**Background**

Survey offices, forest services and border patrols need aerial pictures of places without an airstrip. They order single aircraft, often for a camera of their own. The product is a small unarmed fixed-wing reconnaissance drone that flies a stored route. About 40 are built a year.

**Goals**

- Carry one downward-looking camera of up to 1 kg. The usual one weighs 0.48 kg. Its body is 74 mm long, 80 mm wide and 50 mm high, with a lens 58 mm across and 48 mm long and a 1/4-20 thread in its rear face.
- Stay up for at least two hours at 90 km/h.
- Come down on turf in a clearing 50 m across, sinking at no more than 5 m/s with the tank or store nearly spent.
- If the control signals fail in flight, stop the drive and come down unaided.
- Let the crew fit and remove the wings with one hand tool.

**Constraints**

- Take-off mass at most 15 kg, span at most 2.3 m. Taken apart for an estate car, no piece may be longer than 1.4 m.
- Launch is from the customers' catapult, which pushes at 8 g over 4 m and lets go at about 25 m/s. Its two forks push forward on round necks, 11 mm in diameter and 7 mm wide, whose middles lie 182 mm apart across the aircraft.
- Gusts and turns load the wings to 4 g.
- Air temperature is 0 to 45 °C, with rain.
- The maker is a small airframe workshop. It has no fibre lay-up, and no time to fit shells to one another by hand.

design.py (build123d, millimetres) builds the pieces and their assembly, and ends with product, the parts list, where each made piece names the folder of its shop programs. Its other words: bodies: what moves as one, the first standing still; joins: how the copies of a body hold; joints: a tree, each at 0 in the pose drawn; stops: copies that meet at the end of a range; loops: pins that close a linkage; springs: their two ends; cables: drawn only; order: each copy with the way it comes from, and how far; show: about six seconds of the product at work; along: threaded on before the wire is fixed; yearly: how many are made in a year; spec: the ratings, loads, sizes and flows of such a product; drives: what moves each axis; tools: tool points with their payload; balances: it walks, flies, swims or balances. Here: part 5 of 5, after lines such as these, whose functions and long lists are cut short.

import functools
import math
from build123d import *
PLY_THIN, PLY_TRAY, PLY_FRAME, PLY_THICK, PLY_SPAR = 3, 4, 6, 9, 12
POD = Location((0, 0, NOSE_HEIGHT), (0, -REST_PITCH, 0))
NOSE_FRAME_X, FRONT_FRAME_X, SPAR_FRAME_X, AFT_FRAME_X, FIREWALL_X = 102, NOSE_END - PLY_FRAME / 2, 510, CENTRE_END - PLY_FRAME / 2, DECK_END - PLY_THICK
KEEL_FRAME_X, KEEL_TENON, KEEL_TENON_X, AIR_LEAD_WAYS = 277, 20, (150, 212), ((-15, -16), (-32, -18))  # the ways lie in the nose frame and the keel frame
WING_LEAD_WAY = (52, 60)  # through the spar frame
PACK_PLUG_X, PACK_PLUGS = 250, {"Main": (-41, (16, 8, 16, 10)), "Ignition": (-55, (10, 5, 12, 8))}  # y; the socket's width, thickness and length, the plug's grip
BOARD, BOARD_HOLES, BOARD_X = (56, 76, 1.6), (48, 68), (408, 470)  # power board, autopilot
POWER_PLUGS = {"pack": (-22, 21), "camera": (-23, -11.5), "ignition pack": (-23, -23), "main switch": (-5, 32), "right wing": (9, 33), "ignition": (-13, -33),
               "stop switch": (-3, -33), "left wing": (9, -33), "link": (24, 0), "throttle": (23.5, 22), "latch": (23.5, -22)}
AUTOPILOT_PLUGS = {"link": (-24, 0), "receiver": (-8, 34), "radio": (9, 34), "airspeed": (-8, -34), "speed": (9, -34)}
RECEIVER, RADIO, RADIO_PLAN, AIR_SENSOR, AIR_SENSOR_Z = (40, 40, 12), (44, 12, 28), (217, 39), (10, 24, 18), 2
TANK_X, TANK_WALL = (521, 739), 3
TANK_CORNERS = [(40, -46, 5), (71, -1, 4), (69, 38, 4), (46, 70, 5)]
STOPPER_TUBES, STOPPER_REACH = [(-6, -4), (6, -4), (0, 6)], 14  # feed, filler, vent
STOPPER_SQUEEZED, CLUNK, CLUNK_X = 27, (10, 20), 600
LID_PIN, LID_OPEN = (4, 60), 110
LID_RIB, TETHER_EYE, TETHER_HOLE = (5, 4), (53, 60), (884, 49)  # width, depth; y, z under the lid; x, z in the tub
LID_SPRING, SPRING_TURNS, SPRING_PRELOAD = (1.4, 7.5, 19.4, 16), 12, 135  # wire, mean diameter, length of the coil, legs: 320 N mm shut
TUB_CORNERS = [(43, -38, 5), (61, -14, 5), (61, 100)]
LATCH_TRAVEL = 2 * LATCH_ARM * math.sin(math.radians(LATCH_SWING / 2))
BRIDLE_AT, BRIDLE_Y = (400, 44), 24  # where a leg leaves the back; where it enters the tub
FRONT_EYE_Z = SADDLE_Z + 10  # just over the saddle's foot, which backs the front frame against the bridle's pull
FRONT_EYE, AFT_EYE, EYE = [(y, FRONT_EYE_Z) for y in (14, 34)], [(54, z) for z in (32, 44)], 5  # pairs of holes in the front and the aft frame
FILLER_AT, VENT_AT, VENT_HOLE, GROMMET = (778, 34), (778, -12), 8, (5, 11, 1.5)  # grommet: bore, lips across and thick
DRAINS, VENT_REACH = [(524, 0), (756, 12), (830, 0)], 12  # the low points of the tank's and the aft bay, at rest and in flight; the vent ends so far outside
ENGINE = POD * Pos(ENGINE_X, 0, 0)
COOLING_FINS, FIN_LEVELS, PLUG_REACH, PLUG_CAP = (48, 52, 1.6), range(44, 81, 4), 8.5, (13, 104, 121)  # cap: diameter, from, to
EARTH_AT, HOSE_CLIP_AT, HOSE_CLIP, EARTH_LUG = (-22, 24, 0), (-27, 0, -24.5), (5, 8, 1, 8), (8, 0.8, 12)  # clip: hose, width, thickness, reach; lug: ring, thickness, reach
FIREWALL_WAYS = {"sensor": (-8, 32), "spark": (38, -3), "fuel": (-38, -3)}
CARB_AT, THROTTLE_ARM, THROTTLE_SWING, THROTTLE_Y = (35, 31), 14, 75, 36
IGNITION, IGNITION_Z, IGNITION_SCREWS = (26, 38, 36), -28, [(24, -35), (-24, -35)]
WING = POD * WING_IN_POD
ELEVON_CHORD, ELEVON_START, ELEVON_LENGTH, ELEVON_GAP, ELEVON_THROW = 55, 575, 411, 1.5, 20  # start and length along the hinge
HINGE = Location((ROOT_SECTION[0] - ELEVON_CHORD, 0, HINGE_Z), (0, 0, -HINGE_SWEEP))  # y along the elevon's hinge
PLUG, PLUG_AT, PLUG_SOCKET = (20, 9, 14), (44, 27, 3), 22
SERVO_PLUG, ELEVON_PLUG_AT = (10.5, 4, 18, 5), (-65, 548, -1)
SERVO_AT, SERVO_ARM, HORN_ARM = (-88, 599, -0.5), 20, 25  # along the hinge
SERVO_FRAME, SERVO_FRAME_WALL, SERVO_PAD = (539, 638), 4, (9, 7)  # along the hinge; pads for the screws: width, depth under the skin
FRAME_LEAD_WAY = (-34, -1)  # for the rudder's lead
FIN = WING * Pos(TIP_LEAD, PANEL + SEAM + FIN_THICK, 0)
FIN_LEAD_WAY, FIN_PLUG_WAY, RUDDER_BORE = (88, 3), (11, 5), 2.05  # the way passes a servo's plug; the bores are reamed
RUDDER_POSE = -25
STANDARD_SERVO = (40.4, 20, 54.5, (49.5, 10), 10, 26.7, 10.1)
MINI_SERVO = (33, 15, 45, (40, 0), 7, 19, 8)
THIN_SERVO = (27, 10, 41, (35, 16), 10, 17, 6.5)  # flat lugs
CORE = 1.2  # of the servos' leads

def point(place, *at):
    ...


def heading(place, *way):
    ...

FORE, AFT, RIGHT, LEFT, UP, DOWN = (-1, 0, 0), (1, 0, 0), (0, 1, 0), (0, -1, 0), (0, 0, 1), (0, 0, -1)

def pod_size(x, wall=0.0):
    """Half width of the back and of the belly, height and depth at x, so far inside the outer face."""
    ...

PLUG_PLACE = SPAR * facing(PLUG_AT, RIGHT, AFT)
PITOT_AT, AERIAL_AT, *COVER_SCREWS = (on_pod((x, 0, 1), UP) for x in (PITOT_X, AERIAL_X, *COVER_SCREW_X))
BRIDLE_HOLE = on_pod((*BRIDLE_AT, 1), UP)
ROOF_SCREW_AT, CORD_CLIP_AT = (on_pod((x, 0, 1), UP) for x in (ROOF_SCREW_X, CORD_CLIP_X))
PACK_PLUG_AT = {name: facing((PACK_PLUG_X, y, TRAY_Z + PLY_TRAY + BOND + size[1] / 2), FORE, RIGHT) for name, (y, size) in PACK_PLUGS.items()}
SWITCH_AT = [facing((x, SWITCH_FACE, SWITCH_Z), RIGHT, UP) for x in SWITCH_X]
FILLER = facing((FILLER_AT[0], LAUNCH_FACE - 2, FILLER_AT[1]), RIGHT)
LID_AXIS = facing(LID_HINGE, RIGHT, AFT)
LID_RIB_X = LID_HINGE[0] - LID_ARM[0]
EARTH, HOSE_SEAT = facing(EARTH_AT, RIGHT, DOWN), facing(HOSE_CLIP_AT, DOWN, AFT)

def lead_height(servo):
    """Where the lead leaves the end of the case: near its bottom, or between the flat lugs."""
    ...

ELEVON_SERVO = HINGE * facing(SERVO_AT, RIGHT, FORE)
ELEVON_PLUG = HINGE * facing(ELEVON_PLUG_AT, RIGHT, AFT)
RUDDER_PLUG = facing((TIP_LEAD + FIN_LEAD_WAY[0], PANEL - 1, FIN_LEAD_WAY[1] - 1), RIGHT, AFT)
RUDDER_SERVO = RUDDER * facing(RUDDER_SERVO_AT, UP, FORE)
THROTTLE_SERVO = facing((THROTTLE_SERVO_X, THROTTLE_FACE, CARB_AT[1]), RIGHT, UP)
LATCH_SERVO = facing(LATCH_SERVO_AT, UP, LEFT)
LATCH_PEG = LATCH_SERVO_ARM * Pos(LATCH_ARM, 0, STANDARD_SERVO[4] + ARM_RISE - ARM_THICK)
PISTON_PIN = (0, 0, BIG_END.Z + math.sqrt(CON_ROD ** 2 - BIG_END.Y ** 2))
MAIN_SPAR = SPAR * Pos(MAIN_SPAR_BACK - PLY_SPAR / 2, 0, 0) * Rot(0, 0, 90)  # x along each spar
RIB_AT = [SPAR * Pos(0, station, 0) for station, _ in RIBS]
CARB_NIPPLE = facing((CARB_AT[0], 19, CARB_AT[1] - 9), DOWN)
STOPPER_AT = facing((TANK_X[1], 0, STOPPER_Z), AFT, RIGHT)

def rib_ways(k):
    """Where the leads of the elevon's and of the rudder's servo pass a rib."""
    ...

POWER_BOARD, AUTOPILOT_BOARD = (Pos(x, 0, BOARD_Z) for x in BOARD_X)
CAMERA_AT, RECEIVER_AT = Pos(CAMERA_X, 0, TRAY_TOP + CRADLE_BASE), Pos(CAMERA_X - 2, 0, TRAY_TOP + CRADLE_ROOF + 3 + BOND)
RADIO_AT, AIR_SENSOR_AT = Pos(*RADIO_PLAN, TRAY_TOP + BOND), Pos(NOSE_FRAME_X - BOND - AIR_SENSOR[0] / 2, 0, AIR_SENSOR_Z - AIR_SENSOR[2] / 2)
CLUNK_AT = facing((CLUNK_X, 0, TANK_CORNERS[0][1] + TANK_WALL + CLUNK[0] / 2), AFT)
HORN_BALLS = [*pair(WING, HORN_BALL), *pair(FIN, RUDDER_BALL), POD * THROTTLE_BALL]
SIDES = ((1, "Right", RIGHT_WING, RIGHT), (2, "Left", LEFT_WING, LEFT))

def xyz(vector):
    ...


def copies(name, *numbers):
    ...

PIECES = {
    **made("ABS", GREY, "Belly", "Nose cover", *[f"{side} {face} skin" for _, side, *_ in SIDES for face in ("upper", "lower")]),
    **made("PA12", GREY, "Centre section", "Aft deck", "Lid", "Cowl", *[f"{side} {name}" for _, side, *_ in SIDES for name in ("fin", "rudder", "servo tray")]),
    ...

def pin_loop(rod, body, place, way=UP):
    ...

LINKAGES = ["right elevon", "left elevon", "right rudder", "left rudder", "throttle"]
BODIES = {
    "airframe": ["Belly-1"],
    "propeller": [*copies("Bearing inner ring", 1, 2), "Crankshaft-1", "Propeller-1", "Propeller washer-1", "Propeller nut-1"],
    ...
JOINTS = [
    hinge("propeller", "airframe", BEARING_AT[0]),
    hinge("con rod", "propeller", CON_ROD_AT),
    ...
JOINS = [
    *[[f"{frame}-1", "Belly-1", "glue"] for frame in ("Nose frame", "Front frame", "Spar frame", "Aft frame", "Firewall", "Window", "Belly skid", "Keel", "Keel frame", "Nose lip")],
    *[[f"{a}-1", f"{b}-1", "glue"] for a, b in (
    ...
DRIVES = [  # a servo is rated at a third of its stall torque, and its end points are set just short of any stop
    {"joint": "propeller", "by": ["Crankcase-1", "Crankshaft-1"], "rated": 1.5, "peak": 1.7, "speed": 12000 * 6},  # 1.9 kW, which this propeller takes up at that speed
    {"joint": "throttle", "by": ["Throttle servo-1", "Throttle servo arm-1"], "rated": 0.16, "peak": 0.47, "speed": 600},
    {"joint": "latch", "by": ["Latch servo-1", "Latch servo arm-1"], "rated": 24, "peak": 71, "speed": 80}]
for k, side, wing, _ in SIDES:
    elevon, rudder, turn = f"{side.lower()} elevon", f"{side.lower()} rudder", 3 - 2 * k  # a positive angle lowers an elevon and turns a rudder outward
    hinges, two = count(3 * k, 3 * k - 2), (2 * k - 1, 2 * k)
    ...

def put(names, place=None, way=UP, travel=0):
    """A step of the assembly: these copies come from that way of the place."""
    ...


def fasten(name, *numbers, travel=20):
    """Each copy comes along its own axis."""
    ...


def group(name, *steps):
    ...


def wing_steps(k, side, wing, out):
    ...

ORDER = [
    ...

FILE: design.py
    put("Cowl-1", POD, AFT, 160), *fasten("Cowl screw"),
    put(["Intake seal-1", *copies("Heat washer", 1, 2)], POD, UP, 15),
    group("shroud", put("Shroud-1"), put("Air box-1", POD, AFT, 15), *fasten("Air box screw"), put("Air filter-1", POD, AFT, 10), *fasten("Filter screw")),
    put("@shroud", POD, UP, 75), *fasten("Shroud screw"), put("Plug cap-1", POD, UP, 20), put("Silencer-1", POD, LEFT, 30), *fasten("Silencer screw", travel=60),
    group("camera", put("Cradle-1"), *fasten("Cover insert", 2), put("Camera-1", POD, FORE, 90), put("Tripod screw-1", POD, AFT, 15), put("Satellite receiver-1", POD, UP, 15)),
    put("@camera", POD, UP, 150), *fasten("Cradle screw"),
    put("Main pack-1", POD, UP, 70), put("Ignition pack-1", POD, UP, 30), {"put": copies("Pack strap", 1, 2), "in_place": "wound"},
    put("@centre section", POD, UP, 110), *fasten("Rail screw"), *fasten("Roof screw"), put("Cord clip-1", POD, UP, 10),  # it shuts the boards in once every lead is plugged into them
    put(["Main plug-1", "Ignition plug-1"], POD, FORE, 12),
    group("nose cover", put("Nose cover-1"), put("Pitot mast-1", POD * PITOT_AT, UP, 20), put("Aerial-1", POD * AERIAL_AT, UP, 20), *fasten("Mast nut", travel=15)),
    put("@nose cover", POD, UP, 110), *fasten("Cover screw"),
    *[step for side in SIDES for step in wing_steps(*side)],
    # The propeller is clamped on the knurled driver with its blades level and the crank at PROP_TIMING before top dead centre
    put("Propeller-1", POD, AFT, 30), put("Propeller washer-1", POD, AFT, 15), *fasten("Propeller nut")]


def through(frame, *points):
    return [point(frame, *at) for at in points]


def ways_along(points):
    return [(points[min(k + 1, len(points) - 1)] - points[max(k - 1, 0)]).normalized() for k in range(len(points))]


def cable(d, colour, points):
    return {"d": d, "finish": f"{colour} rubber", "through": [["airframe", xyz(at), xyz(way)] for at, way in zip(points, ways_along(points))]}


def servo_cores(points, signals=("orange",)):
    """Plus, minus and the signals, bundled."""
    colours, side, rings = ("red", "black", *signals), Vector(1, 2, 3), []
    for at, way in zip(points, ways_along(points)):
        side = (side - way * side.dot(way)).normalized() * (CORE / 2 / math.sin(math.pi / len(colours)))
        rings.append([at + side.rotate(Axis((0, 0, 0), way), 360 * k / len(colours)) for k in range(len(colours))])
    return [cable(CORE, colour, core) for colour, core in zip(colours, zip(*rings))]


def twin(d, points, apart):
    """A red and a black core side by side."""
    return [cable(d, colour, [at + heading(POD, *apart) * side for at in points]) for colour, side in (("red", 0.5), ("black", -0.5))]


def mirrored(points, side=-1):
    return [Vector(at.X, side * at.Y, at.Z) for at in points]


def plug(name, board=POWER_BOARD):
    """The way up from a board's plug."""
    x, y = (POWER_PLUGS if board is POWER_BOARD else AUTOPILOT_PLUGS)[name]
    return through(POD * board, *[(x, y, BOARD[2] + z) for z in (0.5, 8, 14)])


def coil(frame, radius, zs, start, end):
    """A service loop about the z of frame, from one angle to another."""
    steps = round(abs(end - start) / 45)
    return [point(frame * Rot(0, 0, start + (end - start) * k / steps), radius, 0, zs[0] + (zs[1] - zs[0]) * k / steps) for k in range(steps + 1)]


def into(place, size):
    """The way into the back of a lead's plug, and the way out of its socket's."""
    return through(place, (0, 0, size[3] + 4), (0, 0, size[3])), through(place, (0, 0, -size[2]), (0, 0, -size[2] - 4))


def over_tank(y):
    """From the avionics bay, past the saddle and over the tank, to the latch's room."""
    side = math.copysign(1, y)
    return through(POD, (478, y + 13 * side, 30), (497, y + 9 * side, 52), (513, y + 2 * side, 69), (535, y, 74), (630, y, 74), (732, y, 74), (748, y, 72.5))


def servo_lead(place, servo):
    """The way out of a servo's case."""
    return through(place, *[(servo[6] + out, 0, lead_height(servo)) for out in (0, 3)])

def wing_leads(side):
    """From the wing's plug to a socket at the hatch and one in the tip rib; each servo's own lead has the slack to be unplugged there."""
    plug_end = through(WING * PLUG_PLACE, (0, 0, PLUG[2]), (0, 0, PLUG[2] + 10))
    ways = [[point(WING * at, x, y, z) for k, at in enumerate(RIB_AT) for x, z in [rib_ways(k)[n]] for y in (-8, 8)] for n in (0, 1)]
    (elevon_plug, elevon_socket), (rudder_plug, rudder_socket) = (into(WING * place, SERVO_PLUG) for place in (ELEVON_PLUG, RUDDER_PLUG))
    past_servo = through(WING * HINGE, *[(FRAME_LEAD_WAY[0], y, FRAME_LEAD_WAY[1]) for y in SERVO_FRAME])
    x = FIN_LEAD_WAY[0]
    leads = [[*plug_end, *ways[0][:8], *elevon_socket[::-1]], [*plug_end, *ways[1][:8], *past_servo, *ways[1][8:], *rudder_socket[::-1]],
             [*elevon_plug[::-1], *through(WING * HINGE, (-70, 560, -2), (-77, 555, -2), (-84, 549, -2), (-91, 553, -2), (-92, 563, -2), (-98, 567, -2), (-103.5, 570.5, -1), (-104, 574.5, -0.5)),
              *servo_lead(WING * ELEVON_SERVO, STANDARD_SERVO)[::-1]],
             [rudder_plug[1], *through(FIN, (x, -0.6, 4.5), (x, 0, 10), (x, 0, 18), (x - 12, 0, 24), (x - 36, 0, 20), (x - 44, 0, 30), (x - 30, 0, 40), (x - 10, 0, 56)),
              *through(FIN * RUDDER_SERVO, (THIN_SERVO[6] + 12, 0, lead_height(THIN_SERVO))), *servo_lead(FIN * RUDDER_SERVO, THIN_SERVO)[::-1]]]
    in_pod = [*through(WING * PLUG_PLACE, (0, 0, -PLUG_SOCKET), (0, 0, -PLUG_SOCKET - 6)),
              *through(POD, (528, 56, 65), (516, *WING_LEAD_WAY), (506, WING_LEAD_WAY[0], 56), (485, 50, 40), (440, 46, 32), (420, 36, 18))]
    return [*[core for lead in leads for core in servo_cores(mirrored(lead, side))],
            *servo_cores(mirrored(in_pod, side) + plug("right wing" if side > 0 else "left wing")[::-1], ("orange", "white"))]


def bridle_eye(x, pair, splice):
    """An eye through two holes of the frame at x; the splice lies so far from their middle."""
    first, second = (Vector(x + PLY_FRAME / 2, y, z) for y, z in pair)
    across, aft, ahead = (second - first).normalized(), Vector(AFT), Vector(FORE) * (PLY_FRAME / 2 + 1.8)
    return through(POD, (first + second) / 2 + splice, first + aft * 5 + across, first, first + ahead + across * 2.5, second + ahead - across * 2.5, second, second + aft * 7)


def bridle(side):
    """Two of the four legs, which meet over the centre of gravity: one from the front frame out over the back, one from the aft frame, above all leads."""
    front = bridle_eye(FRONT_FRAME_X, FRONT_EYE, (18, 12, 15)) + through(POD * BRIDLE_HOLE, (-4, 0, -9), (0, 0, -1), (2, 0, 6))
    back = [*through(POD, (414, 43, 97.2), (440, 36, 97.6), (490, 32, 96), (530, 26, 95.3), (575, 11, 96.8)), *through(POD * CORD_CLIP_AT, (-7, 1.9, 1.7), (7, 1.9, 1.7)),
            *through(POD, (676, 10, 91.8), (742, 22, 86.3))]
    bay = through(POD, *[(x, BRIDLE_Y, z) for x, z in ((752, 86), (758, 82), (768, 76), (796, 74), (812, 68))])
    rear = bridle_eye(AFT_FRAME_X, AFT_EYE, (7, 0, 0)) + through(POD, (759, 51, 56), (768, 40, 68), *[(x, BRIDLE_Y + 3.1, z) for x, z in ((786, 72), (796, 74), (812, 68))])
    return [cable(3, "white", mirrored(leg, side)) for leg in (front + back + bay, rear)]


def tether():
    """Braided nylon, knotted behind the tub's wall and the lid's eye. It lies in a fold, comes taut 15 degrees before the stop, and takes the lid's swing by stretching."""
    (x, z), wall = TETHER_HOLE, TUB_CORNERS[1][0]
    fold = through(POD, (x, wall + 2, z), (x - 1, wall - 2, z + 0.5), (x - 8, wall - 4.5, z + 3), (x - 36, wall - 5, z + 4), (x - 42, wall - 8, z + 8), (x - 36, wall - 10, z + 12))
    eye = through(POD, *[(LID_RIB_X + along, *TETHER_EYE) for along in (-4, 5)])
    cord = cable(2.5, "white", fold + eye)
    for stop in cord["through"][len(fold):]:
        stop[0] = "lid"
    return cord


def stopper_tube(k, out=8):
    return through(POD * STOPPER_AT, *[(*STOPPER_TUBES[k], z) for z in (STOPPER_REACH - 0.5, STOPPER_REACH + out)])


# Supply rails, all leads:
#   14.8 V, 5 A: main pack, its plug under the nose cover, 7.5 A fuse, main switch and the three converters on the power board.
#   6 V, 5 A, twice: servo converters. Each feeds, through a 3.5 A fuse, a wing lead (3 A at stall, two signals) to an elevon and a rudder servo; the right one also feeds the throttle (1 A).
#   5 V, 2.5 A: electronics converter. It feeds the camera, and through the link the autopilot, which feeds and reads receiver, radio and airspeed sensor.
#   7.4 V, 2.6 A: ignition pack, its plug, 4 A fuse and stop switch; then a 1.5 A fuse and a transistor in the ignition unit's plus (0.6 A). Switch or transistor stops the engine, and no earth bypasses them.
#   Release, 2 A: the latch servo (2.5 A fuse) and a watchdog on the power board draw through 5 A Schottky diodes from the 7.4 V rail or the left 6 V rail, whichever lives.
#   The watchdog passes on the autopilot's latch and ignition signals; if these fail in flight, it stops the engine and then opens the latch.
#   Spark: out by the screened lead and the cap, back from the plug's body by the crankcase and the earth strap.
#   The timing sensor feeds the ignition unit, which reports the speed to the autopilot. There are no brakes; each servo has its potentiometer inside.
#   Plugs on the power board (JST): main pack VH 3, main switch VH 2, ignition pack XA 2, stop switch XH 2, ignition PH 3, camera XA 3, throttle XH 3, latch XH 5 with two poles free, right wing XH 4, left wing XA 4, link PH 12.
#   Sheathed leads and the flat link hold several cores and are drawn as one; hoses (FKM for fuel) are pushed on and wired
PACK_LEADS = {name: into(POD * PACK_PLUG_AT[name], size) for name, (_, size) in PACK_PLUGS.items()}
CABLES = [
    *twin(2.5, through(POD, (204, -29, 28), (206, -37, 26), (212, -41, 17), (224, -41, 6)) + PACK_LEADS["Main"][0], (-1.4, -2.6, -1)),
    *twin(2.5, PACK_LEADS["Main"][1] + through(POD, (277, -45, 10), (290, -47, 19), (330, -48, 30), (366, -48, 33), (381, -40, 32), (390, -18, 30), (390, 6, 28), (386, 19, 19)) + plug("pack")[::-1], (-1.4, -2.2, -1.8)),
    *twin(1.6, through(POD, (212, -17, 52), (212, -30, 51), (213, -47, 36), (218, -53, 14), (228, -55, 4)) + PACK_LEADS["Ignition"][0], (-1, -1.5, -1)),
    *twin(1.6, PACK_LEADS["Ignition"][1] + through(POD, (276, -56, 8), (292, -56, 13), (340, -55, 15), (366, -52, 16), (379, -38, 17), (384, -26, 14)) + plug("ignition pack")[::-1], (-1, -1.5, -1)),
    *twin(2, through(POD * SWITCH_AT[0], (0, 0, -17), (0, 0, -23)) + through(POD, (402, 40, 16)) + plug("main switch")[::-1], (1.5, 0, 2.5)),
    *twin(1.6, through(POD * SWITCH_AT[1], (0, 0, -17), (0, 0, -24)) + through(POD, (428, 25, 24), (410, -15, 22)) + plug("stop switch")[::-1], (1.5, 0, 2)),
    cable(2.5, "black", through(POD, (325, 40, 38), (332, 48, 38), (350, 52, 37), (366, 52, 36), (382, 40, 30), (385, 0, 16)) + plug("camera")[::-1]),
    cable(1.3, "grey", [*plug("link"), point(POD, sum(BOARD_X) / 2, 0, 15), *plug("link", AUTOPILOT_BOARD)[::-1]]),
    cable(2.5, "black", through(POD, (311, 20, 67), (315, 32, 66), (340, 52, 52), (366, 57, 39), (400, 54, 37), (445, 42, 24)) + plug("receiver", AUTOPILOT_BOARD)[::-1]),
    cable(2, "black", through(POD, (RADIO_PLAN[0] + RADIO[0] / 2, RADIO_PLAN[1], 14), (262, 48, 14), (290, 52, 14), (366, 52, 15), (390, 49, 8), (455, 48, 6), (474, 44, 16)) + plug("radio", AUTOPILOT_BOARD)[::-1]),
    cable(1.5, "black", through(POD, (97, 0, -7), (96, -3, -13), (97, -11, -16), (104, *AIR_LEAD_WAYS[0]), (175, -20, -18), (280, *AIR_LEAD_WAYS[1]), (330, -36, -16), (366, -32, -17),
                                (376, -46, -16), (392, -56, -12), (440, -57, -4), (458, -44, 12)) + plug("airspeed", AUTOPILOT_BOARD)[::-1]),
    # The pitot's hose and the aerial's lead each have a loop that lets the nose cover be lifted off and laid beside the pod
    cable(3, "clear", through(POD * PITOT_AT, (0, 0, -13), (0, 0, -18)) + coil(POD * Pos(72, 0, 0), 15, (31, 21), 60, 690) + through(POD * AIR_SENSOR_AT, (-5, 0, AIR_SENSOR[2] + 15), (0, 0, AIR_SENSOR[2] + 10), (0, 0, AIR_SENSOR[2] + 4))),
    cable(2, "black", through(POD * AERIAL_AT, (0, 0, -10), (0, 0, -14)) + coil(POD * Pos(142, 0, 0), 15, (54, 44), -45, 810)[:-2]
          + through(POD, (160, 16, 44), (164, 34, 40), (176, 39, 20), (RADIO_PLAN[0] - RADIO[0] / 2 - 6, RADIO_PLAN[1], 14), (RADIO_PLAN[0] - RADIO[0] / 2, RADIO_PLAN[1], 14))),
    *servo_cores(plug("throttle") + through(POD, (445, 28, 16)) + over_tank(28) + through(POD, (768, 44, 50), (788, 64, 40), (812, 70, 24), (935, 67, 24), (957, 64, 30), (964, 46, 48), (967, 24, 54), (968, 6, 50))
          + servo_lead(POD * THROTTLE_SERVO, MINI_SERVO)[::-1]),
    *servo_cores(plug("latch") + through(POD, (445, -28, 16)) + over_tank(-32) + through(POD, (760, -42, 62), (761, -44, 32), (761, -36, 21)) + servo_lead(POD * LATCH_SERVO, STANDARD_SERVO)[::-1]),
    cable(3, "red", plug("ignition") + through(POD, (404, -37, 16), (450, -40, 22)) + over_tank(-28.5) + through(POD, (768, -44, 50), (788, -64, 42), (812, -70, 24), (935, -66, 20), (957, -64, 14), (966, -50, 2),
                                                                                                    (968, -32, -16), (968, -IGNITION[1] / 2, -20))),
    cable(1.3, "yellow", plug("speed", AUTOPILOT_BOARD) + over_tank(-25) + through(POD, (768, -44, 58), (788, -64, 46), (812, -70, 29), (935, -66, 25), (957, -64, 20), (966, -48, 13), (968, -20, 4), (968, -12, -10))),
    cable(2, "black", through(POD, (976, -8, -10), (976, -8, 20), (985, *FIREWALL_WAYS["sensor"]), (1000, -8, 32), (1020, -13, 27), (1027, -24, 17), (1036, -29, 3), (1062, -28, -3), (1080, -23, -2), (1088.5, -18, 0))),  # timing sensor
    cable(2.5, "green", through(POD, (964, IGNITION[1] / 2, -29), (966, 29, -26), (975, 39, -12), (985, 39.5, -6), (998, 40, -6), (1012, 41, -11), (1022, 37, -19), (1024, 29, -21))
          + through(ENGINE * EARTH, *[(EARTH_LUG[2] + out, 0, 1.9) for out in (4, -3)])),  # earth strap
    cable(4, "black", through(POD, (964, IGNITION[1] / 2, -22), (965, 28, -19), (974, 36, -6), (985, 37.5, -1.5), (998, 38, -1.5), (1020, 44, 12), (1033, 47, 50), (1042, 42, 95))
          + through(ENGINE, (0, 26, PLUG_CAP[2] - 6), (0, 13, PLUG_CAP[2] - 5))),  # spark lead
    cable(5, "yellow", stopper_tube(0) + through(POD, (790, -16, -42), (820, -20, -47), (925, -22, -46), (955, -27, -45), (970, -34, -26), (976, -37, -10), (989, *FIREWALL_WAYS["fuel"]), (1000, -39, -3), (1012, -39.5, -9), (1023, -33, -21))
          + through(ENGINE * HOSE_SEAT, *[(HOSE_CLIP[3], y, HOSE_CLIP[2] + HOSE_CLIP[0] / 2) for y in (16, 4, -4)]) + through(POD, (1031, 16, -26), (1042, 26, -17), (1060, 28, -11), (1075, 23, -6))
          + through(ENGINE * CARB_NIPPLE, (0, 0, 16), (0, 0, 4))),  # fuel feed: it dives away from the silencer, is clipped under the crankcase, and rises on the right
    cable(5, "yellow", through(POD * STOPPER_AT, (*STOPPER_TUBES[0], -21), (*STOPPER_TUBES[0], -35)) + through(POD, (660, -2, -34)) + through(POD * CLUNK_AT, (0, 0, CLUNK[1] + 14), (0, 0, CLUNK[1] + 5))),  # pickup
    cable(4, "", through(POD * STOPPER_AT, (*STOPPER_TUBES[2], -21.5), (*STOPPER_TUBES[2], -30)) + through(POD, (698, 0, 18), (694, 0, TANK_CORNERS[-1][1] - TANK_WALL - 3))) | {"finish": "brass"},  # the vent rises above the fuel
    cable(5, "yellow", stopper_tube(1) + through(POD, (782, 20, -6), (786, 34, 16)) + through(POD * FILLER, (0, 0, -34), (0, 0, -20.5))),
    cable(5, "yellow", stopper_tube(2) + through(POD, (VENT_AT[0], -6, -14), (*VENT_AT, -45), (*VENT_AT, -pod_size(VENT_AT[0])[3] - VENT_REACH))),
    *wing_leads(1), *wing_leads(-1), *bridle(1), *bridle(-1), tether()]

product = {
    "name": "Tailless camera drone with a pusher engine",
    "yearly": 40,
    "balances": True,  # it flies; the engine runs only on the catapult or in the air
    "pieces": PIECES, "bodies": BODIES, "joins": JOINS, "joints": JOINTS, "drives": DRIVES, "order": ORDER,
    "loops": [pin_loop("con rod", "piston", ENGINE * Pos(PISTON_PIN), AFT), *[pin_loop(f"{name} rod", name, ball) for name, ball in zip(LINKAGES, HORN_BALLS)],
              {**pin_loop("latch", "latch arm", POD * LATCH_PEG * Pos(0, 0, 5)), "type": "slot", "along": xyz(heading(POD, *RIGHT))}],
    "stops": [{"joint": "latch", "at": 0, "between": ["Latch pin-1", "Tub-1"]}, {"joint": "latch", "at": round(LATCH_TRAVEL, 1), "between": ["Latch pin-1", "Aft frame-1"]},
              {"joint": "lid", "at": LID_OPEN, "between": ["Lid-1", "Aft deck-1"]}],
    "springs": [{"copy": "Lid spring-1", **{end: [body, xyz(point(POD * LID_AXIS, side * LID_SPRING[3], LID_SPRING[1] / 2, -side * (LID_SPRING[2] - LID_SPRING[0]) / 2))]
                                            for end, body, side in (("from", "airframe", 1), ("to", "lid", -1))}}],
    "tools": [{"on": "Cradle-1", "at": xyz(point(POD * CAMERA_AT)), "payload_kg": 1}],
    "cables": CABLES,
    "show": [{"move": {"throttle": THROTTLE_SWING, "propeller": 720}, "seconds": 1, "steady": True},
             {"move": {"propeller": 1800, "right elevon": -ELEVON_THROW, "left elevon": -ELEVON_THROW, "right rudder": -RUDDER_POSE, "left rudder": -RUDDER_POSE}, "seconds": 1, "steady": True},
             {"move": {"propeller": 2880, "right elevon": ELEVON_THROW, "right rudder": 0, "left rudder": -2 * RUDDER_POSE}, "seconds": 1, "steady": True},
             {"move": {"propeller": 3960, "right elevon": -ELEVON_THROW, "left elevon": ELEVON_THROW, "right rudder": -2 * RUDDER_POSE, "left rudder": 0}, "seconds": 1, "steady": True},
             {"move": {"propeller": 4320, "throttle": 0, "right elevon": 0, "left elevon": 0, "right rudder": 0}, "seconds": 1},
             {"move": {"latch": round(LATCH_TRAVEL, 1)}, "seconds": 0.4},
             {"move": {"lid": LID_OPEN}, "seconds": 1}],
    "spec": {"grams": 11000,  # estimated: 13 kg at take-off, less 2 kg of fuel
             "volts": 14.8,
             # In flight the aircraft's inertia balances these loads, not the ground under its skids, and none of them lasts
             "loads": [*[{"on": lug, "newtons": 530, "way": xyz(heading(POD, *FORE))} for lug in copies("Launch lug", 1, 2)],  # catapult, 8 g
                       {"on": "Aft frame-1", "newtons": 590, "way": UP}, {"on": "Front frame-1", "newtons": 210, "way": UP},  # the parachute opens, 6 g
                       {"on": "Front frame-1", "newtons": 800, "way": xyz(heading(POD, 0.6, 0, 0.8)), "at": xyz(point(POD, FRONT_FRAME_X, 0, FRONT_EYE_Z))},  # the front legs take it all while the canopy trails
                       {"on": "Main spar-1", "newtons": 265, "way": xyz(heading(WING, *UP)), "at": xyz(point(WING * MAIN_SPAR, 400, 0, 0))},  # lift of each wing, 4 g
                       {"on": "Propeller-1", "newtons": 70, "way": xyz(heading(POD, *FORE))},
                       {"on": "Belly skid-1", "newtons": 2400, "way": UP},  # landing at 4.2 m/s: the skid sinks 40 mm into turf
                       {"joint": "lid", "newton_metres": 1.7},  # the open lid at 30 m/s
                       *[{"joint": f"{side.lower()} elevon", "newton_metres": HORN_ARM / SERVO_ARM} for _, side, *_ in SIDES]]}}
